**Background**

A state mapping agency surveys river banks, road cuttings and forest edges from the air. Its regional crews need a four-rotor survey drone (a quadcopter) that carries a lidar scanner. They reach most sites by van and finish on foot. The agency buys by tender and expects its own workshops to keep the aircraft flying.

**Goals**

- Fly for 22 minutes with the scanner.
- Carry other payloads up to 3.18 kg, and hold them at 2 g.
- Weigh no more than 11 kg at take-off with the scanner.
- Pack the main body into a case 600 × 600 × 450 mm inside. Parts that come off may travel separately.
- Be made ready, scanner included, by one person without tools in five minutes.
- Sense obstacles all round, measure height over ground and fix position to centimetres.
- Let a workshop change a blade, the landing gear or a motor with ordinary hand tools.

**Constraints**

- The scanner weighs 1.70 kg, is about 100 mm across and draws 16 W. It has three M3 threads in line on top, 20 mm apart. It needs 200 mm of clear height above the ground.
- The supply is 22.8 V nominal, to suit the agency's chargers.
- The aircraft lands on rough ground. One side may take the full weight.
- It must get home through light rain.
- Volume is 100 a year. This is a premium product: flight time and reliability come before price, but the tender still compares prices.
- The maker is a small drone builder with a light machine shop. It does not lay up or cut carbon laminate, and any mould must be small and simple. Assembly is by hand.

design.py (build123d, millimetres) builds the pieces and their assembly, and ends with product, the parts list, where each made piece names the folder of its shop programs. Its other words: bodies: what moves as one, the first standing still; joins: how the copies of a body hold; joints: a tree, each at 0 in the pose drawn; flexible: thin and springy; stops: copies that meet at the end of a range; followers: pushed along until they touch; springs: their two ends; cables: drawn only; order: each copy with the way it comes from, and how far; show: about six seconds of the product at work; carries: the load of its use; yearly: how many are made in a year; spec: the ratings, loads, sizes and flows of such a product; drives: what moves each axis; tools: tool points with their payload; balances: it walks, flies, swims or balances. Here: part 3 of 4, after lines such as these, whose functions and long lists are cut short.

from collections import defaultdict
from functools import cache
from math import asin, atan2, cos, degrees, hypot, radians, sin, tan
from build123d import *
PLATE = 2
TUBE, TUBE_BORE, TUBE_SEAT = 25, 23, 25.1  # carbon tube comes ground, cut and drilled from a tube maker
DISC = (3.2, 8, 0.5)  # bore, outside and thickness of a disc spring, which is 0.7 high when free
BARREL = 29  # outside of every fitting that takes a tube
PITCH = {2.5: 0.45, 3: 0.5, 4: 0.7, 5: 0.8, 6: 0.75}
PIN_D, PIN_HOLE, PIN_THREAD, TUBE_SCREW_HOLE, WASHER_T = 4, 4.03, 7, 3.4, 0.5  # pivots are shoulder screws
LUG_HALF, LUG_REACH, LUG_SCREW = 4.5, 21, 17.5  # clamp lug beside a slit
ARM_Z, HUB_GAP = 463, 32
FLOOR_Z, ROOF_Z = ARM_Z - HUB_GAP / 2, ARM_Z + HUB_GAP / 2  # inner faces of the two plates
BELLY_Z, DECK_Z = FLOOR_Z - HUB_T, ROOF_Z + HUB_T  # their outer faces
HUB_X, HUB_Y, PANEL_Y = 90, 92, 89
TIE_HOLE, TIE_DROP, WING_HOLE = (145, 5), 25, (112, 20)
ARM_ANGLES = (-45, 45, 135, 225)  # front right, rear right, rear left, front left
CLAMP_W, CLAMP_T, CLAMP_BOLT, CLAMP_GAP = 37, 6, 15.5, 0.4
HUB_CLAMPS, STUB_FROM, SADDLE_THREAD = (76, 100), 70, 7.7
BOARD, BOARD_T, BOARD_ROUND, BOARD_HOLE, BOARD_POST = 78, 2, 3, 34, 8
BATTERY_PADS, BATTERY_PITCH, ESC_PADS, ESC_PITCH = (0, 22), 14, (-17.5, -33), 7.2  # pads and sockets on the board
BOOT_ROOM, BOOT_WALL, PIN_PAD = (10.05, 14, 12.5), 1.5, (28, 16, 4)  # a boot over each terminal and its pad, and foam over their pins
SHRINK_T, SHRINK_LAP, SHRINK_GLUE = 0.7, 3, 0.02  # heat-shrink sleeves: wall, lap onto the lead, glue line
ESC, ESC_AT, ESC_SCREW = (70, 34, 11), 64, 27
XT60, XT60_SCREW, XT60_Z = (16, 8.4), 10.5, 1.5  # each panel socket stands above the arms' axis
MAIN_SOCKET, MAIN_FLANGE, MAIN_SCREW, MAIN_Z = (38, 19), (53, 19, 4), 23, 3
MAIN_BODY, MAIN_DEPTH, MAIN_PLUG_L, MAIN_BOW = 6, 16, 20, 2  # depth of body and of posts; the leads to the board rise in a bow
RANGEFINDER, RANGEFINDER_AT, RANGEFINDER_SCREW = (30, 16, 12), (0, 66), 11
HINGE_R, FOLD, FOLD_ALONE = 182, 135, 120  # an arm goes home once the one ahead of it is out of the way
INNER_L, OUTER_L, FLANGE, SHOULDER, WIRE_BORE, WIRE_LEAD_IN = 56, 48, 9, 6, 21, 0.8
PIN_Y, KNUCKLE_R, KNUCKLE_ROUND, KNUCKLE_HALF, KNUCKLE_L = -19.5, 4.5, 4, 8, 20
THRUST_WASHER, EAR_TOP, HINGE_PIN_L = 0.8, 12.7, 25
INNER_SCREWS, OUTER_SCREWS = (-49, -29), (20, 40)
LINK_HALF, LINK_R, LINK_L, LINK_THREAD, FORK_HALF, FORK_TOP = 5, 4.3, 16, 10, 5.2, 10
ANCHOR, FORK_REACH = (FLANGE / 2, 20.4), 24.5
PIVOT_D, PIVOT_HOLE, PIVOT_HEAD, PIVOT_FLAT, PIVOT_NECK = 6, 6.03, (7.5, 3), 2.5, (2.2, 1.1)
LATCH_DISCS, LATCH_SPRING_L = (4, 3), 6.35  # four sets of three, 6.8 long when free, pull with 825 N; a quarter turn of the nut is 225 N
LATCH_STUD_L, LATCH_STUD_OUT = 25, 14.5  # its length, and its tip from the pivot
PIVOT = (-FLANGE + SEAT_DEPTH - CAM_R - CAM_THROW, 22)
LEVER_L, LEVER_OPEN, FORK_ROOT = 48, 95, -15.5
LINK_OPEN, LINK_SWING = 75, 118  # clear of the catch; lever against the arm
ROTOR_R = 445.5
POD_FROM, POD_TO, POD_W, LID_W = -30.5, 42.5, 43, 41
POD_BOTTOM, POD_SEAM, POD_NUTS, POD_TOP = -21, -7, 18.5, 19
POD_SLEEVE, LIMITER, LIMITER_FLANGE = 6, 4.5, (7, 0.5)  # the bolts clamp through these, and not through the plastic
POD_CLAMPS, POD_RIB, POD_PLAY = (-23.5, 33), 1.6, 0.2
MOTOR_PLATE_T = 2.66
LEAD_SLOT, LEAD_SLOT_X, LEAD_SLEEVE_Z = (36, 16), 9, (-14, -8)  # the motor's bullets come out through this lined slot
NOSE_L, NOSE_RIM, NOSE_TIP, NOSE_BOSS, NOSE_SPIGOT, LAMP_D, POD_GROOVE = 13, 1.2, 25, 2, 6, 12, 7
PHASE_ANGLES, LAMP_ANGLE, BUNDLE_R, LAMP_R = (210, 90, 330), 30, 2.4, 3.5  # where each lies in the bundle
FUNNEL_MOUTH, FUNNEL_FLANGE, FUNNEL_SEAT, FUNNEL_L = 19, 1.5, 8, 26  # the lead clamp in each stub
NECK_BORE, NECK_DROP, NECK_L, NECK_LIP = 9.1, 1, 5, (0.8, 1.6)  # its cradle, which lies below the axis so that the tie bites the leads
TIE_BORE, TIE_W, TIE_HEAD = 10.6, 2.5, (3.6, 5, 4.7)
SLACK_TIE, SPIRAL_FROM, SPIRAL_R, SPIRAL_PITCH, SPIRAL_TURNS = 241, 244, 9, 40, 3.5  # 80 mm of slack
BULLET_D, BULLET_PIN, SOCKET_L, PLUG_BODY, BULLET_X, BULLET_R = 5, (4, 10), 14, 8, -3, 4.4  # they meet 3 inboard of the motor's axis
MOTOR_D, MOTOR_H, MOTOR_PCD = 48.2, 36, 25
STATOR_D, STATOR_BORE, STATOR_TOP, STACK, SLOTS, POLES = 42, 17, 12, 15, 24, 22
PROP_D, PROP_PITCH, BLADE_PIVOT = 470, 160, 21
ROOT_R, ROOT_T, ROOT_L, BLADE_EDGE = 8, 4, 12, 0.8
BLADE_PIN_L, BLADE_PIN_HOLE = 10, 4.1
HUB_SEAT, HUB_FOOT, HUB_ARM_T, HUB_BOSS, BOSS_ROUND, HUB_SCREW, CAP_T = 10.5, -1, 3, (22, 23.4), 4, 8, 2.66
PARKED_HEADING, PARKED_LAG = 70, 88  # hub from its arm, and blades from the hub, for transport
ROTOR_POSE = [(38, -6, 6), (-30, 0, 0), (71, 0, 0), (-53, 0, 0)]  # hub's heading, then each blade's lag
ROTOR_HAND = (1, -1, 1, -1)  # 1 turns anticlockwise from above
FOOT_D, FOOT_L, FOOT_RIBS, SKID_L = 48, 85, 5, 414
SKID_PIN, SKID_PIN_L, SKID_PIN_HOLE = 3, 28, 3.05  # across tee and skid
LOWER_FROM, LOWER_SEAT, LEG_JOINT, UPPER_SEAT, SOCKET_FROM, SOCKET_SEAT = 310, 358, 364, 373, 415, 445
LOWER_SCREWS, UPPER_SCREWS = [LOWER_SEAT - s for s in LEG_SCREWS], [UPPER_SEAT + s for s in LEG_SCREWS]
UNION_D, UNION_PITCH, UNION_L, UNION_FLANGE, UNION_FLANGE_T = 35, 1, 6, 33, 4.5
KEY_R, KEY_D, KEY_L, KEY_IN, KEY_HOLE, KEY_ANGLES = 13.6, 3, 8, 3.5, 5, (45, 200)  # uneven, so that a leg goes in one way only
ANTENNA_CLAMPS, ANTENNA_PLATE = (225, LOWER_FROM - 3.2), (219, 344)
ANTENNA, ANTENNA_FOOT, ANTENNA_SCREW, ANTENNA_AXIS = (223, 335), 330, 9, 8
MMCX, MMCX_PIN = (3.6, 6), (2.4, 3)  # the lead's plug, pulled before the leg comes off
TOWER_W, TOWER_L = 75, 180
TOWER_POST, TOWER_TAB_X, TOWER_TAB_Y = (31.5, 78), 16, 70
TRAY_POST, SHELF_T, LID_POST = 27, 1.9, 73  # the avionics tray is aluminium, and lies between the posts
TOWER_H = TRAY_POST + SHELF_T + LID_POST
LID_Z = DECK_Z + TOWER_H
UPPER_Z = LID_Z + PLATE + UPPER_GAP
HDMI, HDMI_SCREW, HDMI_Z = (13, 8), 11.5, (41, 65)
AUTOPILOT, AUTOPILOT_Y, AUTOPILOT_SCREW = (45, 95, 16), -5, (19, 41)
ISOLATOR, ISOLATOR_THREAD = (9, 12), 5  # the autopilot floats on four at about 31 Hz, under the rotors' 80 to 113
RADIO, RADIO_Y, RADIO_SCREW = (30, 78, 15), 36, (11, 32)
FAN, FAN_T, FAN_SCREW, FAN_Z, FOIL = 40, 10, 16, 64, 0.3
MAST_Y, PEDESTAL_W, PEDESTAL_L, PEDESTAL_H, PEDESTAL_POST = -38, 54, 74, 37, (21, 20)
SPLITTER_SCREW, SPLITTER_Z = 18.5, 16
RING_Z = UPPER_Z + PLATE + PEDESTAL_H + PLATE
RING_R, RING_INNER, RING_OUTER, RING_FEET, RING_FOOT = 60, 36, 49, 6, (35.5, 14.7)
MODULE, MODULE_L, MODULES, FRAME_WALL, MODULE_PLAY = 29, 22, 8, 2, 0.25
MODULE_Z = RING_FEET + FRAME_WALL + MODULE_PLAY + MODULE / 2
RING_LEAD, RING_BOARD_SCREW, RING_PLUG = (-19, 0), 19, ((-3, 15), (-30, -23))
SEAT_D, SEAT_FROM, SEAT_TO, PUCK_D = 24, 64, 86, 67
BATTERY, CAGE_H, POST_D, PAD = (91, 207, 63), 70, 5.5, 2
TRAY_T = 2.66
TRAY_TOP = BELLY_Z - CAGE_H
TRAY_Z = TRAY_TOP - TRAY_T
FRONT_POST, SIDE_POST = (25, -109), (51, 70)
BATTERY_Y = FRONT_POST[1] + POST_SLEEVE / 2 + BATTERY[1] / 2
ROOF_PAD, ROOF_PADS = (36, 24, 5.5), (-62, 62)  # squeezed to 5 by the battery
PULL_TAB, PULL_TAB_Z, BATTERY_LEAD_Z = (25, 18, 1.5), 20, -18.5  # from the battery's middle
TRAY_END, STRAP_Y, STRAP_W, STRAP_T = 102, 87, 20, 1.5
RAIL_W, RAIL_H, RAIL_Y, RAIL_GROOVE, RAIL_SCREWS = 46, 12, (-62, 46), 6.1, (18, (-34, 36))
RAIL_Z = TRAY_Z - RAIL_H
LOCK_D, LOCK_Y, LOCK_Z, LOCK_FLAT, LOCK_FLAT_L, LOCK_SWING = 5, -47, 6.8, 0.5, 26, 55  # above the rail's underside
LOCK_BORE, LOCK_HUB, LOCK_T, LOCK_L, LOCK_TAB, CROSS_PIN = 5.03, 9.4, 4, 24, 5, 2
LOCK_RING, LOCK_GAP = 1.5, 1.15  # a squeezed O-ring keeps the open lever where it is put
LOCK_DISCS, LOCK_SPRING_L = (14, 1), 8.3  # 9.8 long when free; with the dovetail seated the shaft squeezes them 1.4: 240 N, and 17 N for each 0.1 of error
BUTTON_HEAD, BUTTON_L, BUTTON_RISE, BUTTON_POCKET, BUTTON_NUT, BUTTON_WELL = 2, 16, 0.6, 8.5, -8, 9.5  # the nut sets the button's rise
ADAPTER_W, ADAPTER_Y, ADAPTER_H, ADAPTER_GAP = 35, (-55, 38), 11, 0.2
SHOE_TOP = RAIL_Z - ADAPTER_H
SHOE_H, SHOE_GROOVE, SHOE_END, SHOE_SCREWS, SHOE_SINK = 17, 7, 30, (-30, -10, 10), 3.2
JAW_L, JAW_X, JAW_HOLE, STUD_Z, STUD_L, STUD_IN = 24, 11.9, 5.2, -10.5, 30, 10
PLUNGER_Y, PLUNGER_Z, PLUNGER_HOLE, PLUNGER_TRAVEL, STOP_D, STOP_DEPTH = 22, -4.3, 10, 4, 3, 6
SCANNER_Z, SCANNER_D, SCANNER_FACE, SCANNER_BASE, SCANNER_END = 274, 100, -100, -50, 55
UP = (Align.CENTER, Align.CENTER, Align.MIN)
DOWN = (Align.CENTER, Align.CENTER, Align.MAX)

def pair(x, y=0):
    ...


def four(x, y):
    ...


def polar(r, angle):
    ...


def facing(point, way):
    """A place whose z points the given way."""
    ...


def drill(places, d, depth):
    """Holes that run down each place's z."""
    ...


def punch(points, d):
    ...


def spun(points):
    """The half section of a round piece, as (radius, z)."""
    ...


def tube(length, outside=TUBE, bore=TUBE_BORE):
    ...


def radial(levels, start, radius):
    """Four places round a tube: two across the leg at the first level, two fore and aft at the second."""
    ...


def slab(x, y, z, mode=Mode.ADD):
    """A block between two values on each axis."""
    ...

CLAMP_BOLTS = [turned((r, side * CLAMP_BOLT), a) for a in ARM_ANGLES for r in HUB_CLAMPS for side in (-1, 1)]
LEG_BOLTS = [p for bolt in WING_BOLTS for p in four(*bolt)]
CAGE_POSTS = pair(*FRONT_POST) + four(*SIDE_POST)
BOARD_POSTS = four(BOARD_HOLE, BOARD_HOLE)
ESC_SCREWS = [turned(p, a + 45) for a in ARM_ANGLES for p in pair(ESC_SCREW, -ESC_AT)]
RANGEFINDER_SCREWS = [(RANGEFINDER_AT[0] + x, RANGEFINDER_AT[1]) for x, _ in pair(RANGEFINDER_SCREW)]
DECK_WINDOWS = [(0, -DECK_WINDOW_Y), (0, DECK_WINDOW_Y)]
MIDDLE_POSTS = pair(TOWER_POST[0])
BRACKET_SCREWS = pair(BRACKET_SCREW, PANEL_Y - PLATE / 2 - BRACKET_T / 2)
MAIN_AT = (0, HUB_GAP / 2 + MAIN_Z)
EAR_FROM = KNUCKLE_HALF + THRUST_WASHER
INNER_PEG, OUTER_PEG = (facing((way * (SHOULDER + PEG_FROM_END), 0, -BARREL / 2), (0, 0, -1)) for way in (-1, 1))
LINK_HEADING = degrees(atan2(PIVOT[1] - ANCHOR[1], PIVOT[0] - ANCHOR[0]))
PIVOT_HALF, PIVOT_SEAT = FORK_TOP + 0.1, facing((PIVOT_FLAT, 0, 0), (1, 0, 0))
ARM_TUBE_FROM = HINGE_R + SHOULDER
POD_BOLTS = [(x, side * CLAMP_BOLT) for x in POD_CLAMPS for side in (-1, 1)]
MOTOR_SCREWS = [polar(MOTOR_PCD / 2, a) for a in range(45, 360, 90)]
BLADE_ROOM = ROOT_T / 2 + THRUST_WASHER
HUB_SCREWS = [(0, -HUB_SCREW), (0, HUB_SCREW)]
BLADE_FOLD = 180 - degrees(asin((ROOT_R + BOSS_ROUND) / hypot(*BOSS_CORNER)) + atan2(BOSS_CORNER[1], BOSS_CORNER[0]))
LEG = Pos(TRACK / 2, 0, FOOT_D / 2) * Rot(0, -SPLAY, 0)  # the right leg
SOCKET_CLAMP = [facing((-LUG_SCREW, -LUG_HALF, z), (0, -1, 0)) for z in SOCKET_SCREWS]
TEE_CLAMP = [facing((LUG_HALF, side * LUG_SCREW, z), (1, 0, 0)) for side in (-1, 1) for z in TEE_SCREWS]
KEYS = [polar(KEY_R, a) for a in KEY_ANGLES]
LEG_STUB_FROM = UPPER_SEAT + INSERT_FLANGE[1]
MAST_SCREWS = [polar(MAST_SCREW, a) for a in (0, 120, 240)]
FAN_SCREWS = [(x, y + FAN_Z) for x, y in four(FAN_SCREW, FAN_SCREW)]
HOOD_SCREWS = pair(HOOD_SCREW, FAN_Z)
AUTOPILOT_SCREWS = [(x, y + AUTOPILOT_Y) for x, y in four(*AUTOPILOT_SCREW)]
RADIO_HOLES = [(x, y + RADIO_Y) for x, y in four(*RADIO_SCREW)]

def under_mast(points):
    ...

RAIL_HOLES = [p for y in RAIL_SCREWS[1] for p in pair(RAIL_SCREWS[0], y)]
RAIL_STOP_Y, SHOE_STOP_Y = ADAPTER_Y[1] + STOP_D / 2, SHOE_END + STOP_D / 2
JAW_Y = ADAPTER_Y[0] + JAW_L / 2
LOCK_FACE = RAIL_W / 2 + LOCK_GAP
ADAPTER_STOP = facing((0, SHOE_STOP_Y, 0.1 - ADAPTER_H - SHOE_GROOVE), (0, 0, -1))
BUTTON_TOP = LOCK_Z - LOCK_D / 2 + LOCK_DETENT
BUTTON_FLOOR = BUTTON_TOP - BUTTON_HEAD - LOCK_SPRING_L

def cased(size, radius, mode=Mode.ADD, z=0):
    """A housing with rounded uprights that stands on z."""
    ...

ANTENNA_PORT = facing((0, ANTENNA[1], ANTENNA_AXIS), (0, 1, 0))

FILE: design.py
@cache
def make_antenna_plug():
    with BuildPart() as plug:
        Cylinder(MMCX[0] / 2, MMCX[1], align=UP)
        Cylinder(MMCX_PIN[0] / 2, MMCX_PIN[1], align=DOWN)
    return plug.part


@cache
def make_battery():
    with BuildPart() as pack:
        with BuildSketch(Plane.XZ):
            RectangleRounded(BATTERY[0], BATTERY[2], 5)
        extrude(amount=BATTERY[1] / 2, both=True)
        fillet(pack.edges().group_by(Axis.Y)[0] + pack.edges().group_by(Axis.Y)[-1], 4)
        with BuildSketch(Plane.XZ.offset(BATTERY[1] / 2)):  # the wrap's opening on the nose
            RectangleRounded(BATTERY[0] - 12, BATTERY[2] - 12, 15)
        extrude(amount=-0.5, mode=Mode.SUBTRACT)
        with Locations((0, (BATTERY[1] + PULL_TAB[1]) / 2, PULL_TAB_Z)):
            Box(*PULL_TAB)
    return pack.part


@cache
def make_strap():
    with BuildPart() as strap:
        with BuildSketch(Plane.XZ):
            with Locations((0, (BATTERY[2] + PAD + TRAY_T) / 2)):
                RectangleRounded(BATTERY[0] + 2 * STRAP_T, BATTERY[2] + PAD + TRAY_T + 2 * STRAP_T, STRAP_T + 0.1)
                RectangleRounded(BATTERY[0], BATTERY[2] + PAD + TRAY_T, 0.1, mode=Mode.SUBTRACT)
        extrude(amount=STRAP_W / 2, both=True)
    return strap.part


@cache
def make_tail_strap():
    """Looped round the two rear posts and closed across the battery's tail."""
    half, tail = STRAP_T / 2, BATTERY_Y + BATTERY[1] / 2
    side = [(SIDE_POST[0] + POST_D / 2 + half, SIDE_POST[1]), (BATTERY[0] / 2 + STRAP_T + half, STRAP_Y + STRAP_W / 2 + 0.5), (BATTERY[0] / 2 - 1.6, tail + half)]
    way = side + [(-x, y) for x, y in reversed(side)]
    with BuildPart() as strap:
        with BuildSketch():
            for a, b in zip(way, way[1:]):
                SlotCenterPoint(((a[0] + b[0]) / 2, (a[1] + b[1]) / 2), b, STRAP_T)
            with Locations(*pair(*SIDE_POST)):
                Circle(POST_D / 2 + STRAP_T + 0.1)
            punch(pair(*SIDE_POST), POST_D + 0.04)
        extrude(amount=STRAP_W / 2, both=True)
    return strap.part


# The scanner's parts lie about its axis, z forward from the head's base and y up.
SCANNER = Location(Plane(origin=(0, SCANNER_BASE, SCANNER_Z), x_dir=(1, 0, 0), z_dir=(0, -1, 0)))
HEAD_L, WINDOW_FROM, WINDOW_TO = SCANNER_BASE - SCANNER_FACE, 5, 45
BODY_R, BODY_L, NECK_TOP = SCANNER_D / 2 - 1, SCANNER_END - SCANNER_BASE, SHOE_TOP - SHOE_H - SCANNER_Z


def on_scanner(angle, back, radius=BODY_R - 1):
    """A place on the scanner's body, pointing outward."""
    return facing((*polar(radius, angle), -back), (*polar(1, angle), 0))


@cache
def make_scanner_head():
    r = SCANNER_D / 2
    with BuildPart() as head:
        revolve(spun([(0, 0), (r + 1.5, 0), (r + 1.5, WINDOW_FROM - 1), (r, WINDOW_FROM), (r - 3, WINDOW_FROM), (r - 3, WINDOW_TO), (r, WINDOW_TO), (r, HEAD_L - 1), (r - 1, HEAD_L), (0, HEAD_L)]))
    return head.part


@cache
def make_scanner_window():
    with BuildPart() as glass:
        with Locations((0, 0, WINDOW_FROM)):
            tube(WINDOW_TO - WINDOW_FROM, SCANNER_D - 1, SCANNER_D - 6)
    return glass.part


SCANNER_LUGS = (0, 180, 45, 128)
SCANNER_PORTS = [on_scanner(183, 30), on_scanner(221, 8), on_scanner(141, 85), on_scanner(20, 80), on_scanner(154, 80)]


@cache
def make_scanner_body():
    with BuildPart() as body:
        Cylinder(BODY_R, BODY_L, align=DOWN)
        chamfer(body.edges().group_by(Axis.Z)[0], 3)
        slab((-11, 11), (0, NECK_TOP), (-4, -70))
        with Locations(*[Rot(0, 0, a) * Pos(BODY_R, 0, -16) for a in (52, 66, 114, 128)]):
            Box(4, 2, 26)
        with BuildSketch(Plane.XY.offset(-62)):  # lugs that screw the two halves of the case together
            for a in SCANNER_LUGS:
                reach = BODY_R + 5.5 if a % 180 == 0 else BODY_R - 1
                with Locations(Rot(0, 0, a)):
                    with Locations((reach - 10, 0)):
                        RegularPolygon(11, 4)
                    with Locations((reach - 3, 0)):
                        Circle(7.5)
        extrude(amount=-10)
        with Locations(*[(*polar(BODY_R + (5.5 if a % 180 == 0 else 1), a), -62) for a in SCANNER_LUGS]):  # their screws' heads
            Cylinder(2, 1.2, align=UP)
        drill([facing((0, NECK_TOP, SCANNER_BASE - y), (0, 1, 0)) for y in SHOE_SCREWS], 3, 8)
        with Locations(*SCANNER_PORTS):
            Box(16, 16, 1.2, align=UP, mode=Mode.SUBTRACT)
    return body.part


@cache
def make_scanner_aerial():
    with BuildPart() as aerial:
        revolve(spun([(0, 0), (4.6, 0), (4.6, 24), (3.8, 24.5), (4, 26), (3.4, 82), (2.2, 84.3), (0, 85)]))
    return aerial.part


@cache
def make_sma():
    with BuildPart() as sma:
        revolve(spun([(0, 0), (4, 0), (4, 2), (3.1, 2), (3.1, 9), (2.2, 9), (2.2, 7), (0, 7)]))
    return sma.part


@cache
def make_data_plug():
    with BuildPart() as plug:
        revolve(spun([(0, 0), (4.5, 0), (4.5, 8), (2.5, 8), (2.5, 25), (5, 25), (5, 38), (3.8, 43), *[p for z in (44, 50) for p in ((2.6, z), (2.6, z + 1.5), (3.7, z + 1.5), (3.7, z + 6))], (2.4, 57), (0, 57)]))
    return plug.part


@cache
def make_power_plug():
    with BuildPart() as plug:
        cased((12, 11, 19), 2)
    return plug.part


# ================================================================ where each copy stands, and the order in which it goes in
AT, BODIES, JOINS, ORDER = defaultdict(list), {"frame": []}, [], []
JOINTS, STOPS, DRIVES, FOLLOWERS, SPRINGS = [], [], [], [], []
ABOVE, BELOW = (0, 0, 1), (0, 0, -1)


def spot(frame, *point):
    return [round(v, 3) for v in (frame * Pos(*point)).position]


def aim(frame, *way):
    return [round(v, 5) for v in (frame * Pos(*way)).position - frame.position]


def copy(piece, place, body):
    AT[piece].append(place)
    BODIES.setdefault(body, []).append(name := f"{piece}-{len(AT[piece])}")
    return name


def put(steps, piece, places, body="frame", way=ABOVE, travel=60, apart=True, **how):
    """Copies of a piece, each coming in from 'way' in its own coordinates; gives their names."""
    names, last = [], None
    for place in places if isinstance(places, list) else [places]:
        names.append(copy(piece, place, body))
        move = how or {"from": aim(place, *way), "travel": travel}
        if apart and last == move:
            steps[-1]["put"].append(names[-1])
        else:
            steps.append({"put": [names[-1]], **move})
        last = move
    return names if isinstance(places, list) else names[0]


def put_unit(steps, parts, way, travel):
    """The parts of one bought unit, as (piece, place, body), in one step."""
    names = [copy(*part) for part in parts]
    steps.append({"put": list(names), "from": way, "travel": travel})
    return names


def put_group(steps, name, inner, way, travel=120):
    steps += [{"group": name, "steps": inner}, {"put": ["@" + name], "from": list(way), "travel": travel}]


def at_level(points, z, frame=Location()):
    return [frame * Pos(x, y, z) for x, y in points]


def from_below(points, z, frame=Location()):
    return [frame * Pos(x, y, z) * Rot(180, 0, 0) for x, y in points]


def upright(origin, outward):
    """A wall's place: its y is up, its z outward from its inner face."""
    return Location(Plane(origin=origin, x_dir=(-outward[1], outward[0], 0), z_dir=(*outward, 0)))


def hinge(name, on, moves, frame, point, **more):
    JOINTS.append({"name": name, "type": "hinge", "on": on, "moves": moves, "at": spot(frame, *point), "axis": [0, 0, 1], **more})


def upside_down(places):
    return [place * Rot(180, 0, 0) for place in places]


def peg_into(steps, fitting, place, body="frame"):
    """Presses a dowel into the fitting until it is flush with the tube's bore; the place's z runs outward from the tube's axis."""
    JOINS.append([put(steps, "Dowel 2x4", place * Pos(0, 0, TUBE_BORE / 2), body, travel=10), fitting, "press"])


def pin_nut(steps, point, z, frame, body):
    put(steps, "Washer M3", from_below([point], z, frame), body)
    put(steps, "Lock nut M3", from_below([point], z - WASHER_T, frame), body)


ARMS = [Pos(0, 0, ARM_Z) * Rot(0, 0, a) for a in ARM_ANGLES]
LEGS = [LEG, Rot(0, 0, 180) * LEG]
SIDES = ("right", "left")
ALONG_X, OVER = Rot(0, 90, 0), Rot(180, 0, 0)
ESC_PLACES = [Rot(0, 0, a + 45) * Pos(0, -ESC_AT, FLOOR_Z) for a in ARM_ANGLES]
NOSE, TAIL = upright((0, 1 - PANEL_Y, FLOOR_Z), (0, -1)), upright((0, PANEL_Y - 1, FLOOR_Z), (0, 1))
NOSE_SOCKET, TAIL_SOCKET = NOSE * Pos(0, HUB_GAP / 2 + XT60_Z), TAIL * Pos(*MAIN_AT, MAIN_FLANGE[2])
BOARD_Z, SHELF_Z = FLOOR_Z + BOARD_POST, DECK_Z + TRAY_POST
SHELF_TOP = SHELF_Z + SHELF_T
AUTOPILOT_Z = SHELF_TOP + ISOLATOR[1]
MOTOR_FACE = POD_BOTTOM - MOTOR_PLATE_T
BULLETS = [polar(BULLET_R, a + 360 * SPIRAL_TURNS) for a in PHASE_ANGLES]
RING = Pos(0, MAST_Y, RING_Z)
MODULE_PLACES = [RING * upright((*polar(RING_R - MODULE_L, a), MODULE_Z), polar(1, a)) for a in range(0, 360, 360 // MODULES)]


def build_hub():
    """Every lead of board and controllers is joined before the deck goes on; those for the arms are tied into their clamps and hang out of the stubs."""
    put(ORDER, "Bottom plate", Pos(0, 0, BELLY_Z))
    put(ORDER, "Standoff 8", at_level(BOARD_POSTS, FLOOR_Z))
    put(ORDER, "Speed controller", ESC_PLACES)
    put(ORDER, "Button screw M3x5", from_below(BOARD_POSTS, BELLY_Z))
    put(ORDER, "Button screw M3x6", from_below(ESC_SCREWS, BELLY_Z))
    steps = []
    board = put(steps, "Power board", Pos(0, 0, BOARD_Z))
    poles = at_level(pair(BATTERY_PITCH / 2, BATTERY_PADS[1]), BOARD_Z + BOARD_T)
    JOINS.extend([terminal, board, "solder"] for terminal in put(steps, "Battery terminal", poles))
    JOINS.append([put(steps, "Pin pad", Pos(*BATTERY_PADS, BOARD_Z - PIN_PAD[2]), way=BELOW), board, "glue"])
    put_group(ORDER, "board", steps, ABOVE)
    put(ORDER, "Button screw M3x6", at_level(BOARD_POSTS, BOARD_Z + BOARD_T))
    put(ORDER, "Standoff 70", at_level(four(*SIDE_POST), TRAY_TOP), way=BELOW)
    put(ORDER, "Cap screw M3x8", at_level(four(*SIDE_POST), FLOOR_Z))
    put(ORDER, "Cap screw M3x12", at_level(pair(*FRONT_POST), FLOOR_Z))
    put(ORDER, "Lock nut M3", from_below(pair(*FRONT_POST), BELLY_Z))
    put(ORDER, "Standoff 66", at_level(pair(*FRONT_POST), TRAY_TOP), way=BELOW)
    put(ORDER, "Wing spacer", at_level(LEG_BOLTS, FLOOR_Z))
    clamps = [[arm * Pos(r, 0, 0) for r in HUB_CLAMPS] for arm in ARMS]
    saddles = [put(ORDER, "Tube saddle", upside_down(places), way=BELOW) for places in clamps]
    put(ORDER, "Button screw M3x8", from_below(CLAMP_BOLTS, BELLY_Z))
    steps = []
    put(steps, "Nose panel", NOSE)
    put(steps, "Nose socket", NOSE_SOCKET, way=BELOW)
    put(steps, "Button screw M2.5x6", at_level(pair(XT60_SCREW), PLATE, NOSE_SOCKET))
    put_group(ORDER, "nose panel", steps, ABOVE)
    put(ORDER, "Socket bracket", TAIL, way=(0, 1, 0))
    put(ORDER, "Button screw M3x8", from_below(BRACKET_SCREWS, BELLY_Z))
    put(ORDER, "Tail panel", TAIL, way=(0, 1, 0))
    steps = []
    socket = put(steps, "Battery socket", TAIL_SOCKET)
    JOINS.extend([sleeve, socket, "glue"] for sleeve in put(steps, "Pole sleeve", from_below(pair(BATTERY_PITCH / 2), -MAIN_BODY, TAIL_SOCKET)))
    put_group(ORDER, "battery socket", steps, aim(TAIL, *ABOVE), 40)
    put(ORDER, "Button screw M3x10", at_level(pair(MAIN_SCREW), 0, TAIL_SOCKET))
    JOINS.extend([boot, board, "glue"] for boot in put(ORDER, "Terminal boot", poles))  # each waits on its lead until that is soldered
    for n, (arm, places, lower) in enumerate(zip(ARMS, clamps, saddles), 1):
        steps, funnel, mouth = [], [], arm * Pos(STUB_FROM, 0, 0) * ALONG_X
        stub = put(steps, "Stub tube", mouth)
        grip = put(funnel, "Lead clamp", mouth)
        tie = put(funnel, "Lead tie", mouth * Pos(NECK_DROP, 0, FUNNEL_L + NECK_L - TIE_W / 2), in_place="tied")
        put_group(steps, f"lead clamp {n}", funnel, aim(arm, -1, 0, 0), 50)
        JOINS.extend([[tie, grip, "tie"], [grip, stub, "glue"]])
        put_group(ORDER, f"stub {n}", steps, aim(arm, 1, 0, 0), 80)
        upper = put(ORDER, "Tube clamp", places)
        peg_into(ORDER, upper[1], places[1])
        JOINS.extend([half, stub, "clamp"] for half in lower + upper)
    deck = []
    put(deck, "Top plate", Pos(0, 0, ROOF_Z))
    put(deck, "Window grommet", at_level(DECK_WINDOWS, ROOF_Z))
    put(deck, "Standoff 27", at_level(four(*TOWER_POST) + MIDDLE_POSTS, DECK_Z))
    put(deck, "Button screw M3x8", from_below(four(*TOWER_POST) + MIDDLE_POSTS, ROOF_Z))
    put_group(ORDER, "deck", deck, ABOVE)
    put(ORDER, "Cap screw M3x25", at_level(CLAMP_BOLTS, DECK_Z))
    put(ORDER, "Button screw M3x8", at_level(BRACKET_SCREWS, DECK_Z))
    put(ORDER, "Leg socket", [leg * Pos(0, 0, SOCKET_FROM) for leg in LEGS], way=BELOW)
    put(ORDER, "Cap screw M3x45", at_level(LEG_BOLTS, DECK_Z))
    ties = put(ORDER, "Cable tie", at_level(pair(TIE_HOLE[0]), DECK_Z), in_place="tied")
    JOINS.extend([tie, "Top plate-1", "tie"] for tie in ties)


def build_tower():
    """The tabs and joints of tower and pedestal are sealed with silicone."""
    shelf, floating = [], []
    put(shelf, "Avionics tray", Pos(0, 0, SHELF_Z))
    put(shelf, "Radio", Pos(0, RADIO_Y, SHELF_Z), way=BELOW)
    put(shelf, "Button screw M3x6", at_level(RADIO_HOLES, SHELF_TOP))
    put(floating, "Autopilot", Pos(0, AUTOPILOT_Y, AUTOPILOT_Z))
    put(floating, "Isolator", at_level(AUTOPILOT_SCREWS, SHELF_TOP), way=BELOW)
    put_group(shelf, "autopilot", floating, ABOVE, 40)
    put(shelf, "Button screw M3x6", from_below(AUTOPILOT_SCREWS, SHELF_Z))
    put_group(ORDER, "avionics", shelf, ABOVE)
    put(ORDER, "Button screw M3x6", at_level(MIDDLE_POSTS, SHELF_TOP))
    put(ORDER, "Standoff 73", at_level(four(*TOWER_POST), SHELF_TOP))
    front, place = [], upright((0, 1 - PANEL_Y, DECK_Z), (0, -1))
    put(front, "Tower front", place)
    put(front, "HDMI socket", [place * Pos(0, z) for z in HDMI_Z], way=BELOW)
    put(front, "Button screw M3x6", at_level([p for z in HDMI_Z for p in pair(HDMI_SCREW, z)], PLATE, place))
    put_group(ORDER, "tower front", front, ABOVE)
    back, place = [], upright((0, PANEL_Y - 1, DECK_Z), (0, 1))
    put(back, "Tower back", place)
    put(back, "Fan", place * Pos(0, FAN_Z), way=BELOW)
    put(back, "Black screw M3x20", at_level(FAN_SCREWS, PLATE, place))
    put(back, "Lock nut M3", from_below(FAN_SCREWS, -FAN_T, place))
    put(back, "Fan hood", place * Pos(0, FAN_Z, PLATE))
    put(back, "Black screw M3x10", at_level(HOOD_SCREWS, 2 * PLATE, place))
    put(back, "Lock nut M3", from_below(HOOD_SCREWS, 0, place))
    put_group(ORDER, "tower back", back, ABOVE)
    for side, sign in zip(SIDES, (1, -1)):
        steps, place = [], upright((sign * (TOWER_W / 2 - PLATE), 0, DECK_Z), (sign, 0))
        JOINS.append([put(steps, "Tower side", place), put(steps, "Shield", place * Pos(0, TOWER_H / 2, -FOIL), way=BELOW), "glue"])
        put_group(ORDER, f"tower {side}", steps, ABOVE)
    upper, posts = [], under_mast(four(*PEDESTAL_POST))
    lid = put(ORDER, "Tower lid", Pos(0, 0, LID_Z))
    JOINS.append([put(ORDER, "Lead gasket", Pos(0, MAST_Y, LID_Z + PLATE)), lid, "glue"])
    put(ORDER, "Spacer 5", at_level(four(*TOWER_POST), LID_Z + PLATE))
    put(upper, "Upper deck", Pos(0, 0, UPPER_Z))
    put(upper, "Lead grommet", Pos(0, MAST_Y, UPPER_Z) * Rot(0, 0, 90))
    put(upper, "Standoff 37", at_level(posts, UPPER_Z + PLATE))
    put(upper, "Button screw M3x8", from_below(posts, UPPER_Z))
    put_group(ORDER, "upper deck", upper, ABOVE)
    put(ORDER, "Black screw M3x16", at_level(four(*TOWER_POST), UPPER_Z + PLATE))
    for name, unit, sign in (("front", "Signal splitter", -1), ("back", "Compass", 1)):
        steps, place = [], upright((0, MAST_Y + sign * (PEDESTAL_L / 2 - PLATE), UPPER_Z + PLATE), (0, sign))
        put(steps, "Pedestal end", place)
        put(steps, unit, place * Pos(0, SPLITTER_Z), way=BELOW)
        put(steps, "Button screw M2.5x6", at_level(pair(SPLITTER_SCREW, SPLITTER_Z), PLATE, place))
        put_group(ORDER, f"pedestal {name}", steps, ABOVE)
    put(ORDER, "Pedestal side", [upright((sign * (PEDESTAL_W / 2 - PLATE), MAST_Y, UPPER_Z + PLATE), (sign, 0)) for sign in (1, -1)], way=(0, 1, 0))
    ring = []
    put(ring, "Pedestal top", RING * Pos(0, 0, -PLATE))
    put(ring, "Lead grommet", RING * Pos(*RING_LEAD, -PLATE))
    carrier = put(ring, "Ring carrier", RING)
    put(ring, "Tapping screw", from_below(four(*RING_FOOT), -PLATE, RING))
    put(ring, "Ring board", RING)
    put(ring, "Button screw M3x6", from_below([(0, -RING_BOARD_SCREW), (0, RING_BOARD_SCREW)], -PLATE, RING))
    foot = put(ring, "Mast foot", RING)
    put(ring, "Button screw M3x8", from_below(MAST_SCREWS, -PLATE, RING))
    put_group(ORDER, "ring", ring, ABOVE)
    put(ORDER, "Button screw M3x8", at_level(four(*PEDESTAL_POST), 0, RING))
    JOINS.extend([module, carrier, "snap"] for module in put(ORDER, "Range module", MODULE_PLACES))
    mast, seat, puck = put(ORDER, "Mast", RING), put(ORDER, "Puck seat", RING), put(ORDER, "GNSS puck", RING * Pos(0, 0, SEAT_TO))
    JOINS.extend([[mast, foot, "glue"], [seat, mast, "glue"], [puck, seat, "glue"]])  # the puck sticks on a pad of foam tape


def build_motor(n, pod, spin):
    """One outrunner on its plate; spin is the place of its turning parts."""
    arm, rotor, steps = f"arm {n}", f"rotor {n}", []
    face = pod * Pos(0, 0, MOTOR_FACE)
    _, core, _, _, magnets, *_ = put_unit(steps, [*[(piece, face, arm) for piece in ("Motor base", "Stator core", "Stator winding", "Lead bush")],
                                                  *[(piece, spin, rotor) for piece in ("Magnets", "Motor bell", "Motor shaft", "Flux ring")]], BELOW, 60)
    put(steps, "Motor plate", face, arm)
    put(steps, "Washer M3", at_level(MOTOR_SCREWS, MOTOR_PLATE_T, face), arm)
    put(steps, "Button screw M3x8", at_level(MOTOR_SCREWS, MOTOR_PLATE_T + WASHER_T, face), arm)
    hinge(rotor, arm, rotor, face, (0, 0, -STATOR_TOP), axis=[0, 0, ROTOR_HAND[n - 1]])
    # 0.0205 N m/A: 45 A for good, 62 A for three minutes; 465 rpm/V on 22.8 V without load.
    # The propeller gives 24 N (hover) at 4800 rpm and 0.55 N m, and 48 N at 6800 rpm and 1.1 N m.
    DRIVES.append({"joint": rotor, "by": [core, magnets], "rated": 0.92, "peak": 1.27, "speed": 10600 * 6, "brake": False})
    return steps


def build_propeller(n, spin):
    rotor, hand, steps = f"rotor {n}", ROTOR_HAND[n - 1], []
    middle = spin * Pos(0, 0, -MOTOR_H - HUB_SEAT)
    pivots = [middle * Rot(0, 0, a) * Pos(BLADE_PIVOT, 0, 0) for a in (0, 180)]
    hub = put(steps, "Propeller hub", middle, rotor)
    washers = put(steps, "Thrust washer", [p * Pos(0, 0, ROOT_T / 2) for p in pivots], rotor, BELOW)
    for pivot, lag, letter, washer in zip(pivots, ROTOR_POSE[n - 1][1:], "ab", washers):
        name = f"blade {n}{letter}"
        leaf = put(steps, "Left blade" if hand > 0 else "Right blade", pivot * Rot(0, 0, lag), name, BELOW)
        JOINS.append([put(steps, "Blade bush", pivot * Pos(0, 0, -ROOT_T / 2), name, BELOW), leaf, "glue"])
        ends = [round(end - lag, 1) for end in (-BLADE_FOLD, BLADE_FOLD)]
        hinge(name, rotor, name, pivot, (0, 0, 0), range=ends, holds_by=[washer, leaf])
        STOPS.extend({"joint": name, "at": end, "between": [leaf, hub]} for end in ends)
    put(steps, "Thrust washer", [p * Pos(0, 0, -BLADE_ROOM) for p in pivots], rotor, BELOW)
    put(steps, "Propeller cap", middle * Pos(0, 0, -BLADE_ROOM - CAP_T), rotor, BELOW)
    put(steps, "Blade pin", [p * Pos(0, 0, BLADE_ROOM + HUB_ARM_T - BLADE_PIN_L) for p in pivots], rotor)
    put(steps, "Lock nut M3", from_below(pair(BLADE_PIVOT), -BLADE_ROOM - CAP_T, middle), rotor)
    put_group(ORDER, f"propeller {n}", steps, BELOW, 40)
    put(ORDER, "Cap screw M3x16", from_below(HUB_SCREWS, HUB_FOOT, middle), rotor)


def motor_spin(n):
    return ARMS[n - 1] * Pos(ROTOR_R, 0, MOTOR_FACE) * Rot(0, 0, ROTOR_POSE[n - 1][0] - ARM_ANGLES[n - 1])


def parked(n, turns=0):
    """Joint values that lay both blades back along their arm."""
    heading, *lags = ROTOR_POSE[n - 1]
    return {f"rotor {n}": 360 * turns + ROTOR_HAND[n - 1] * (ARM_ANGLES[n - 1] + PARKED_HEADING - heading) % 360,
            f"blade {n}a": PARKED_LAG - lags[0], f"blade {n}b": -PARKED_LAG - lags[1]}


def unlatched(n):
    return {**parked(n), f"latch {n}": LEVER_OPEN, f"hook {n}": LINK_OPEN}


def hinge_socket(piece, joint, peg, way, body):
    """A hinge socket with its peg and lining; way is the side of the parting face that it lies on."""
    steps = []
    socket = put(steps, piece, joint, body)
    peg_into(steps, socket, joint * Pos(peg.position.X, 0, 0) * OVER, body)
    JOINS.append([put(steps, "Hinge bush", joint * facing((way * SHOULDER, 0, 0), (-way, 0, 0)), body), socket, "glue"])
    return socket, steps


def build_latch(n, joint):
    """Springs and nut are laid in the lever's fork and the eye bolt is screwed through them; the whole is then pinned to the outer socket."""
    link, steps, bolt = f"link {n}", [], []
    pivot = joint * Pos(*PIVOT) * Rot(0, 0, LINK_HEADING)
    seat = pivot * PIVOT_SEAT
    cam = put(steps, "Latch lever", joint * Pos(*PIVOT), f"lever {n}")
    put(steps, "Latch pivot", pivot, link)
    pin_nut(steps, (0, 0), -PIVOT_HALF, pivot, link)
    for piece, z in (("Washer M3", 0), ("Latch spring", WASHER_T), ("Lock nut M3", WASHER_T + LATCH_SPRING_L)):
        put(steps, piece, seat * Pos(0, 0, z), link, (0, 1, 0), 20, apart=False)
    eye = put(bolt, "Latch link", joint * Pos(*ANCHOR) * Rot(0, 0, LINK_HEADING), link)
    JOINS.append([put(bolt, "Latch stud", seat * Pos(0, 0, LATCH_STUD_OUT - PIVOT_FLAT), link), eye, "glue"])
    put_group(steps, f"eye bolt {n}", bolt, aim(pivot, -1, 0, 0), 30)
    return cam, steps


def clamp_bolts(steps, screws, joint, body):
    places = [(x, -LUG_SCREW) for x in screws]
    put(steps, "Cap screw M3x14", at_level(places, LUG_HALF, joint), body)
    put(steps, "Lock nut M3", from_below(places, -LUG_HALF, joint), body)

def build_bullets(n, pod):
    """The leads' ends are drawn out through the tube's slot, plugged to the motor's tails by colour, locked by a shrunk sleeve each, and pushed back in."""
    arm = f"arm {n}"
    for k, (y, z) in enumerate(sorted(BULLETS, key=lambda place: -place[1]), 1):
        steps, place = [], pod * Pos(BULLET_X, y, z) * ALONG_X
        socket, plug = put(steps, "Arm socket", place, arm), put(steps, "Arm plug", place, arm, travel=20)
        sleeve = put(steps, "Bullet sleeve", place * Pos(0, 0, -SOCKET_L - SHRINK_LAP), arm, travel=40)
        JOINS.extend([[plug, socket, "press"], [sleeve, socket, "glue"], [sleeve, plug, "glue"]])
        over_slot = aim(pod, LEAD_SLOT_X - BULLET_X + (SOCKET_L - PLUG_BODY) / 2, -y, -BULLET_R - z)
        ORDER.extend([{"group": f"bullets {n}.{k}", "steps": steps}, {"put": [f"@bullets {n}.{k}"], "path": [over_slot, [0, 0, -40]]}])


def build_pod(n, boom):
    """The pod slides onto the hinged tube. To change a motor, undo its four long bolts: it comes down on its plate and brings its bullets with it."""
    axis, arm, steps, fitting = ARMS[n - 1], f"arm {n}", [], []
    pod = axis * Pos(ROTOR_R, 0, 0)
    clamps = [pod * Pos(x, 0, 0) for x in POD_CLAMPS]
    shell = put(steps, "Pod", pod, arm)
    JOINS.extend([sleeve, shell, "glue"] for sleeve in put(steps, "Pod sleeve", at_level(POD_BOLTS, POD_BOTTOM, pod), arm, BELOW))
    keyed = put(fitting, "Tube clamp", clamps[1] * OVER, arm)
    peg_into(fitting, keyed, clamps[1] * OVER, arm)
    put_group(steps, f"pod clamp {n}", fitting, ABOVE, 60)
    halves = [keyed, put(steps, "Tube clamp", clamps[0] * OVER, arm, BELOW), *put(steps, "Tube clamp", clamps, arm)]
    put(steps, "Pod lid", pod, arm)
    put_group(ORDER, f"pod {n}", steps, aim(axis, 1, 0, 0), 90)
    sleeve = put(ORDER, "Lead sleeve", pod * Pos(LEAD_SLOT_X, 0, LEAD_SLEEVE_Z[0]), arm, BELOW)
    build_bullets(n, pod)
    put_group(ORDER, f"motor {n}", build_motor(n, pod, motor_spin(n)), BELOW)
    put(ORDER, "Cap screw M3x50", from_below(POD_BOLTS, MOTOR_FACE, pod), arm, travel=80)
    put(ORDER, "Lid bush", at_level(POD_BOLTS, POD_NUTS - LIMITER_FLANGE[1], pod), arm)
    put(ORDER, "Lock nut M3", at_level(POD_BOLTS, POD_NUTS, pod), arm)
    tip = pod * Pos(POD_TO, 0, 0) * ALONG_X
    nose = put(ORDER, "Lamp nose", tip, arm)
    lamp = put(ORDER, ("White lamp", "Red lamp", "Blue lamp", "White lamp")[n - 1], tip * Pos(0, 0, NOSE_L), arm)
    JOINS.extend([[nose, boom, "glue"], [lamp, nose, "glue"], [sleeve, boom, "glue"], *([half, boom, "clamp"] for half in halves)])


def build_arm(n):
    """The outer socket and the bare tube are threaded over the leads, which are first tied to the elastic cord and wound round it."""
    axis, arm, link, lever = ARMS[n - 1], f"arm {n}", f"link {n}", f"lever {n}"
    joint, steps = axis * Pos(HINGE_R, 0, 0), []
    inner, fitting = hinge_socket("Inner socket", joint, INNER_PEG, -1, "frame")
    put_group(ORDER, f"inner socket {n}", fitting, aim(axis, 1, 0, 0), 80)
    clamp_bolts(ORDER, INNER_SCREWS, joint, "frame")
    put(ORDER, "Lead tie", axis * Pos(SLACK_TIE, 0, 0) * ALONG_X, arm, in_place="tied")
    boom = put(steps, "Arm tube", axis * Pos(ARM_TUBE_FROM, 0, 0) * ALONG_X, arm)
    outer, fitting = hinge_socket("Outer socket", joint, OUTER_PEG, 1, arm)
    put_group(steps, f"outer socket {n}", fitting, aim(axis, -1, 0, 0), 80)
    clamp_bolts(steps, OUTER_SCREWS, joint, arm)
    put_group(ORDER, arm, steps, aim(axis, 1, 0, 0))
    put(ORDER, "Thrust washer", joint * Pos(0, PIN_Y, -EAR_FROM), arm, (0, -1, 0), 30)
    put(ORDER, "Wave washer", joint * Pos(0, PIN_Y, KNUCKLE_HALF), arm, (0, -1, 0), 30)  # its drag, about 0.25 N m, keeps a folded arm where it is put
    put(ORDER, "Hinge pin", joint * Pos(0, PIN_Y, EAR_TOP - HINGE_PIN_L), arm)
    pin_nut(ORDER, (0, PIN_Y), -EAR_TOP, joint, arm)
    cam, latch = build_latch(n, joint)
    ORDER.extend([{"group": link, "steps": latch}, {"put": ["@" + link], "path": [aim(joint, -1.5, 0, 0), aim(joint, 0, 40, 0)]}])
    put(ORDER, "Latch pin", joint * Pos(*ANCHOR, -FORK_TOP), arm)
    pin_nut(ORDER, ANCHOR, -FORK_TOP, joint, arm)
    JOINS.extend([[f"Stub tube-{n}", inner, "clamp"], [boom, outer, "clamp"]])
    ahead = (n - 2) % 4 + 1
    ready = {**unlatched(n), **unlatched(ahead), f"fold {ahead}": FOLD_ALONE}
    hinge(f"fold {n}", "frame", arm, joint, (0, PIN_Y, 0), axis=[0, 0, -1], range=[0, FOLD], after=ready, holds_by=[cam, inner])
    hinge(f"hook {n}", arm, link, joint, (*ANCHOR, 0), axis=[0, 0, -1], range=[0, LINK_SWING], after={f"latch {n}": LEVER_OPEN}, holds_by="hand")
    hinge(f"latch {n}", link, lever, joint, (*PIVOT, 0), axis=[0, 0, -1], range=[0, LEVER_OPEN], holds_by=[cam, inner])
    STOPS.extend([{"joint": f"fold {n}", "at": 0, "between": [outer, inner]}, {"joint": f"latch {n}", "at": 0, "between": [cam, inner]}])
    build_pod(n, boom)


def antenna_place(leg):
    return leg * Location(Plane(origin=(HUB_GAP / 2, 0, 0), x_dir=(0, 1, 0), z_dir=(1, 0, 0)))


def leg_tube(steps, piece, place, end, body, way):
    """A tube with the insert that is bonded into its end."""
    inner = []
    name = put(inner, piece, place, body)
    JOINS.append([put(inner, "Leg insert", end, body, BELOW), name, "glue"])
    put_group(steps, name.lower(), inner, way, 60)
    return name


def build_leg(side, socket, leg):
    body, nut, steps, aerial = f"{side} leg", f"{side} collar", [], []
    joint, plate, seat, down = leg * Pos(0, 0, LEG_JOINT), antenna_place(leg), leg * Pos(0, 0, UPPER_SEAT), aim(leg, 0, 0, -1)
    stub = leg_tube(ORDER, "Leg stub", leg * Pos(0, 0, LEG_STUB_FROM), seat, "frame", down)
    put(ORDER, "Cap screw M3x10", [leg * Pos(0, 0, SOCKET_FROM) * p for p in SOCKET_CLAMP])
    upper = put(ORDER, "Upper sleeve", joint, way=BELOW)
    put(ORDER, "Cap screw M3x8", [joint * p for p in radial(UPPER_SCREWS, LEG_JOINT, BARREL / 2)], travel=12)
    lower = put(steps, "Lower sleeve", joint, body)
    JOINS.extend([key, lower, "press"] for key in put(steps, "Dowel 3x8", at_level(KEYS, -KEY_IN, joint), body))
    collar = put(steps, "Leg collar", joint, nut, BELOW, 80)
    strut = leg_tube(steps, "Leg tube", leg * Pos(0, 0, BARREL / 2), leg * Pos(0, 0, LOWER_SEAT) * Rot(180, 0, 0), body, down)
    put(steps, "Cap screw M3x8", [joint * p for p in radial(LOWER_SCREWS, LEG_JOINT, BARREL / 2)], body)
    clamps = [leg * Location(Plane(origin=(0, 0, z), x_dir=(0, 0, 1), z_dir=(1, 0, 0))) for z in ANTENNA_CLAMPS]
    halves = put(steps, "Tube clamp", clamps, body) + put(steps, "Tube clamp", upside_down(clamps), body)
    put(aerial, "Antenna plate", plate, body)
    antenna = put(aerial, "Antenna", plate * Pos(0, 0, PLATE), body)
    put(aerial, "Button screw M3x6", from_below(pair(ANTENNA_SCREW, ANTENNA_FOOT), 0, plate), body)
    put_group(steps, f"{side} antenna", aerial, aim(leg, 1, 0, 0), 40)
    bolts = [p for z in ANTENNA_CLAMPS for p in pair(CLAMP_BOLT, z)]
    put(steps, "Cap screw M3x40", at_level(bolts, PLATE, plate), body)
    put(steps, "Lock nut M3", from_below(bolts, -HUB_GAP, plate), body)
    tee = put(steps, "Tee", leg, body, BELOW)
    skid = put(steps, "Skid", leg * Pos(0, -SKID_L / 2, 0) * Rot(-90, 0, 0), body, BELOW, SKID_L)
    pin = put(steps, "Dowel 3x28", leg * facing((-SKID_PIN_L / 2, 0, 0), (1, 0, 0)), body, travel=40)
    put(steps, "Cap screw M3x10", [leg * p for p in TEE_CLAMP], body)
    feet = put(steps, "Foot", [leg * facing((0, way * (SKID_L - FOOT_L) / 2, 0), (0, way, 0)) for way in (-1, 1)], body, travel=FOOT_L + 10)
    put_group(ORDER, body, steps, down, 40)
    JOINS.append([put(ORDER, "Antenna plug", plate * Pos(0, 0, PLATE) * ANTENNA_PORT, body, travel=6), antenna, "press"])  # it clicks in by a sprung ring
    JOINS.extend([[stub, socket, "clamp"], [strut, tee, "clamp"], [skid, tee, "glue"], [pin, tee, "press"], *([half, strut, "clamp"] for half in halves), *([foot, skid, "glue"] for foot in feet)])
    turns = UNION_L / UNION_PITCH
    JOINTS.append({"name": body, "type": "slide", "on": "frame", "moves": body, "at": spot(joint, 0, 0, 0), "axis": down, "range": [0, 30], "comes_out": True, "lifted": True,
                   "after": {nut: 360 * turns}, "holds_by": [collar, lower]})
    JOINTS.append({"name": nut, "type": "screw", "on": "frame", "moves": nut, "at": spot(joint, 0, 0, 0), "axis": down, "pitch": UNION_PITCH, "range": [0, 360 * turns], "comes_out": True})
    STOPS.extend([{"joint": body, "at": 0, "between": [lower, upper]}, {"joint": nut, "at": 0, "between": [collar, lower]}])


RAIL, SHOE = Pos(0, 0, RAIL_Z), Pos(0, 0, SHOE_TOP)
LOCK = Location(Plane(origin=(0, LOCK_Y, RAIL_Z + LOCK_Z), x_dir=Vector(0, 0, -1).rotate(Axis.X, -2 * LOCK_SWING), z_dir=(1, 0, 0)))
BATTERY_AT = Pos(0, BATTERY_Y, TRAY_TOP + PAD + BATTERY[2] / 2)


def build_belly():
    steps = []
    JOINS.extend([pad, "Bottom plate-1", "glue"] for pad in put(ORDER, "Roof pad", [Pos(0, y, BELLY_Z - ROOF_PAD[2]) for y in ROOF_PADS], way=BELOW))
    tray, rail = put(steps, "Battery tray", Pos(0, 0, TRAY_Z)), put(steps, "Payload rail", RAIL, way=BELOW)
    stop = put(steps, "Dowel 3x10", RAIL * Pos(0, RAIL_STOP_Y, RAIL_H - 10), way=BELOW)
    put(steps, "Rangefinder", Pos(*RANGEFINDER_AT, TRAY_Z), way=BELOW)
    put(steps, "Sunk screw M3x8", at_level(RAIL_HOLES, TRAY_TOP))
    put(steps, "Sunk screw M3x6", at_level(RANGEFINDER_SCREWS, TRAY_TOP))
    pad = put(steps, "Battery pad", Pos(0, BATTERY_Y, TRAY_TOP))
    put(ORDER, "Post sleeve", at_level(pair(*FRONT_POST), TRAY_TOP), way=BELOW, travel=CAGE_H + 10)
    put_group(ORDER, "tray", steps, BELOW)
    put(ORDER, "Black screw M3x8", from_below(CAGE_POSTS, TRAY_Z))
    battery = put(ORDER, "Battery", BATTERY_AT, way=(0, 1, 0), travel=240)
    strap = put(ORDER, "Battery strap", Pos(0, STRAP_Y, TRAY_Z), in_place="wound")
    tail = put(ORDER, "Tail strap", Pos(0, 0, BATTERY_AT.position.Z), in_place="wound")
    rear_posts = [f"Standoff 70-{four(*SIDE_POST).index(post) + 1}" for post in pair(*SIDE_POST)]
    steps, button_at = [], RAIL * Pos(0, LOCK_Y, 0)
    adapter = put(steps, "Adapter", RAIL, "adapter")
    pin = put(steps, "Dowel 3x10", RAIL * ADAPTER_STOP * Pos(0, 0, -STOP_DEPTH), "adapter")
    pack = put(steps, "Lock spring", button_at * Pos(0, 0, BUTTON_FLOOR), "adapter")
    button = put(steps, "Lock button", button_at * Pos(0, 0, BUTTON_TOP - BUTTON_HEAD), "lock button")
    keeper = put(steps, "Lock nut M3", button_at * Pos(0, 0, BUTTON_NUT - BUTTON_RISE) * OVER, "lock button")
    put_group(ORDER, "adapter", steps, (0, -1, 0), 130)
    shaft = put(ORDER, "Lock shaft", LOCK, "lock")
    put(ORDER, "Shaft clip", LOCK * Pos(0, 0, RAIL_W / 2) * Rot(0, 0, 2 * LOCK_SWING + 180), "lock", (-1, 0, 0), 12)
    put(ORDER, "Lever ring", LOCK * Pos(0, 0, LOCK_GAP / 2 - LOCK_FACE), "lock", BELOW, 20)
    lever = put(ORDER, "Lock lever", LOCK * Rot(0, 0, LOCK_SWING) * Pos(0, 0, -LOCK_FACE), "lock", BELOW, 20)
    cross = put(ORDER, "Dowel 2x8", LOCK * facing((-4, 0, -LOCK_FACE - LOCK_T / 2), (1, 0, 0)), "lock", BELOW, 20)
    steps = []
    put_unit(steps, [("Scanner body", SCANNER, "scanner"), ("Scanner head", SCANNER, "scanner"), ("Scanner window", SCANNER, "scanner"),
                     *[(piece, SCANNER * port, "scanner") for piece, port in zip(("Data plug", "Power plug", "Scanner aerial", "SMA socket", "SMA socket"), SCANNER_PORTS)]], BELOW, 60)
    shoe = put(steps, "Scanner shoe", SHOE, "scanner")
    put(steps, "Cap screw M3x12", at_level([(0, y) for y in SHOE_SCREWS], -SHOE_GROOVE - SHOE_SINK, SHOE), "scanner")
    stud = put(steps, "Stud", SHOE * facing((JAW_X + STUD_L - STUD_IN, JAW_Y, STUD_Z), (1, 0, 0)), "scanner")
    put_group(ORDER, "scanner", steps, (0, -1, 0), 130)
    jaw = put(ORDER, "Shoe jaw", SHOE * Pos(0, JAW_Y, 0), "scanner", (1, 0, 0), 40)
    knob_at, pin_at = SHOE * facing((ADAPTER_W / 2, JAW_Y, STUD_Z), (1, 0, 0)), SHOE * facing((ADAPTER_W / 2, PLUNGER_Y, PLUNGER_Z), (1, 0, 0))
    knob = put(ORDER, "Scanner nut", knob_at, "scanner nut", travel=30)
    put_unit(ORDER, [("Spring pin body", pin_at, "scanner"), ("Spring pin", pin_at, "spring pin")], (1, 0, 0), 30)
    plugs = [put(ORDER, "Payload plug", NOSE_SOCKET, travel=20), put(ORDER, "Battery plug", TAIL_SOCKET, travel=20)]
    JOINS.extend([[stop, rail, "press"], [pad, tray, "glue"], [pin, adapter, "press"], [cross, lever, "press"], [cross, shaft, "press"], [stud, shoe, "glue"]])
    JOINS.extend([[strap, battery, "tie"], [strap, tray, "tie"], *([tail, post, "tie"] for post in rear_posts)])  # both straps close by hook and loop
    JOINS.extend([[plugs[0], "Nose socket-1", "press"], [plugs[1], "Battery socket-1", "press"]])  # they hold by their sprung contacts and pull out by hand
    JOINTS.extend([
        {"name": "payload lever", "type": "hinge", "on": "frame", "moves": "lock", "at": spot(LOCK, 0, 0, 0), "axis": [1, 0, 0], "range": [0, 2 * LOCK_SWING], "holds_by": [shaft, button]},
        {"name": "lock button", "type": "slide", "on": "adapter", "moves": "lock button", "at": spot(button_at, 0, 0, BUTTON_FLOOR), "axis": [0, 0, 1], "range": [LOCK_DISCS[0] * DISC[2] - LOCK_SPRING_L, BUTTON_RISE]},
        {"name": "payload slide", "type": "slide", "on": "frame", "moves": "adapter", "at": spot(RAIL, 0, 0, 3), "axis": [0, -1, 0], "range": [0, 105], "comes_out": True,
         "after": {"payload lever": 2 * LOCK_SWING}, "holds_by": [shaft, adapter]},
        {"name": "scanner slide", "type": "slide", "on": "adapter", "moves": "scanner", "at": spot(SHOE, 0, 0, -3), "axis": [0, -1, 0], "range": [0, 90], "comes_out": True,
         "after": {"scanner nut": 360, "spring pin": PLUNGER_TRAVEL + 1}, "holds_by": [jaw, adapter]},
        {"name": "scanner nut", "type": "screw", "on": "scanner", "moves": "scanner nut", "at": spot(knob_at, 0, 0, 0), "axis": [1, 0, 0], "pitch": PITCH[5], "range": [0, round(360 * (JAW_X + STUD_L - STUD_IN - ADAPTER_W / 2) / PITCH[5])], "comes_out": True},
        {"name": "spring pin", "type": "slide", "on": "scanner", "moves": "spring pin", "at": spot(pin_at, 0, 0, 0), "axis": [1, 0, 0], "range": [0, PLUNGER_TRAVEL + 1], "holds_by": "hand"}])  # its own spring returns it
    STOPS.extend([*({"joint": "payload lever", "at": end, "between": [lever, rail]} for end in (0, 2 * LOCK_SWING)), {"joint": "payload slide", "at": 0, "between": [adapter, stop]},
                  {"joint": "scanner slide", "at": 0, "between": [shoe, pin]}, {"joint": "scanner nut", "at": 0, "between": [knob, jaw]},
                  {"joint": "lock button", "at": BUTTON_RISE, "between": [keeper, adapter]}])
    FOLLOWERS.append({"joint": "lock button", "between": [button, shaft], "toward": 1})
    SPRINGS.append({"copy": pack, "from": ["adapter", spot(button_at, 0, 0, BUTTON_FLOOR)], "to": ["lock button", spot(button_at, 0, 0, BUTTON_TOP - BUTTON_HEAD)]})


build_hub()
build_tower()
for number in range(1, 5):
    build_arm(number)
for number, (side_name, leg_place) in enumerate(zip(SIDES, LEGS), 1):
    build_leg(side_name, f"Leg socket-{number}", leg_place)
build_belly()
for number in range(1, 5):
    build_propeller(number, motor_spin(number))

# ================================================================ leads
CABLES = []
RED_LEAD, BLACK_LEAD = "#d0202a rubber", "black rubber"
BOARD_TOP = BOARD_Z + BOARD_T
AUTOPILOT_PORT_Z = AUTOPILOT_Z + AUTOPILOT[2] - 4
RADIO_Z = SHELF_Z - RADIO[2] / 2 + 0.5
OVER_LEADS = AUTOPILOT_PORT_Z + 25
SPIRAL_L = (SPIRAL_TURNS + 1) * SPIRAL_PITCH


def route(d, points, frame=Location(), bodies=None, sweep=0):
    """A way along a polyline with rounded corners, as wide as sweep where there is room. bodies names the body of each point."""
    at = [(frame * Pos(*p)).position for p in points]
    ways = [(b - a).normalized() for a, b in zip(at, at[1:])]
    bodies = bodies or ["frame"] * len(at)
    through = [(bodies[0], at[0], ways[0])]
    for body, last, corner, following, before, after in zip(bodies[1:], at, at[1:], at[2:], ways, ways[1:]):
        turn, room = tan(radians(before.get_angle(after)) / 2), 0.45 * min((corner - last).length, (following - corner).length)
        cut = max(3.2 * d * turn, min(sweep * turn, room))
        through += [(body, corner - before * cut, before), (body, corner + after * cut, after)]
    through.append((bodies[-1], at[-1], ways[-1]))
    return [p for p, following in zip(through, through[1:]) if (following[1] - p[1]).length > 1.5 or p is through[0]] + through[-1:]


def cable(d, through, finish=BLACK_LEAD):
    CABLES.append({"d": d, "finish": finish, "through": [[body, [round(v, 2) for v in p], [round(v, 4) for v in way]] for body, p, way in through]})


def lead(d, points, finish=BLACK_LEAD, frame=Location(), bodies=None, sweep=0):
    cable(d, route(d, points, frame, bodies, sweep), finish)


def in_spiral(run, start, end, angle):
    """A lead's place along its spiral: over the first pitch it opens out from the radius start, over the last it closes to the radius end."""
    radius, turns = start, 0
    for pitches, widening, way in ((run / SPIRAL_PITCH, SPIRAL_R - start, 1), (run / SPIRAL_PITCH - SPIRAL_TURNS, end - SPIRAL_R, -1)):
        share = min(max(pitches, 0), 1)
        radius += widening * (share - sin(radians(360 * share)) / radians(360))
        turns += way * share * (pitches - share / 2)
    return Vector(SPIRAL_FROM + run, *polar(radius, angle + 360 * turns))


def arm_lead(n, d, inboard, angle, radii, outboard):
    """Unbroken from the hub through the lead clamp and the lined hinge to the pod. In the arm tube it lies in a loose spiral round the elastic cord.
    A fold draws 36 to 46 of the spiral's 80 mm of slack and stretches the cord, which is knotted behind the slack tie; the cord pulls the leads back in
    with 6 to 9 N as the arm opens. radii: its distance from the axis in the bundle, at the slack tie and at the spiral's end."""
    arm, body, bundled = ARMS[n - 1], f"arm {n}", polar(radii[0], angle)
    along, spiral = aim(arm, 1, 0, 0), []
    for run in range(0, round(SPIRAL_L), SPIRAL_PITCH // 8):
        behind, here, ahead = (in_spiral(run + step, *radii[1:], angle) for step in (-0.1, 0, 0.1))
        spiral.append((body, spot(arm, *here), aim(arm, *(ahead - behind).normalized())))
    before = route(d, [*inboard, (STUB_FROM + FUNNEL_L, *bundled), (HINGE_R - 10, *bundled)], arm)
    after = route(d, [tuple(in_spiral(SPIRAL_L, *radii[1:], angle)), *outboard], arm, [body] * (len(outboard) + 1))
    cable(d, [*before, (body, spot(arm, HINGE_R + 20, *bundled), along), *spiral, *after])


def up_to_autopilot(side, y, port_x=13, top=12):
    """From the deck's window, past the tray's edge, and down into a socket."""
    z = AUTOPILOT_PORT_Z + 4 + top
    return [(side * 20, y, ROOF_Z - 3), (side * 20, y, DECK_Z + 6), (side * 29.5, y, SHELF_Z - 7), (side * 29.5, y, z), (side * port_x, y, z), (side * port_x, y, AUTOPILOT_PORT_Z)]


def down_to_board(port):
    x, y = port
    return [(-30, y, OVER_LEADS), (-30, y, SHELF_Z - 7), (x, y, DECK_Z + 6), (x, y, BOARD_TOP)]
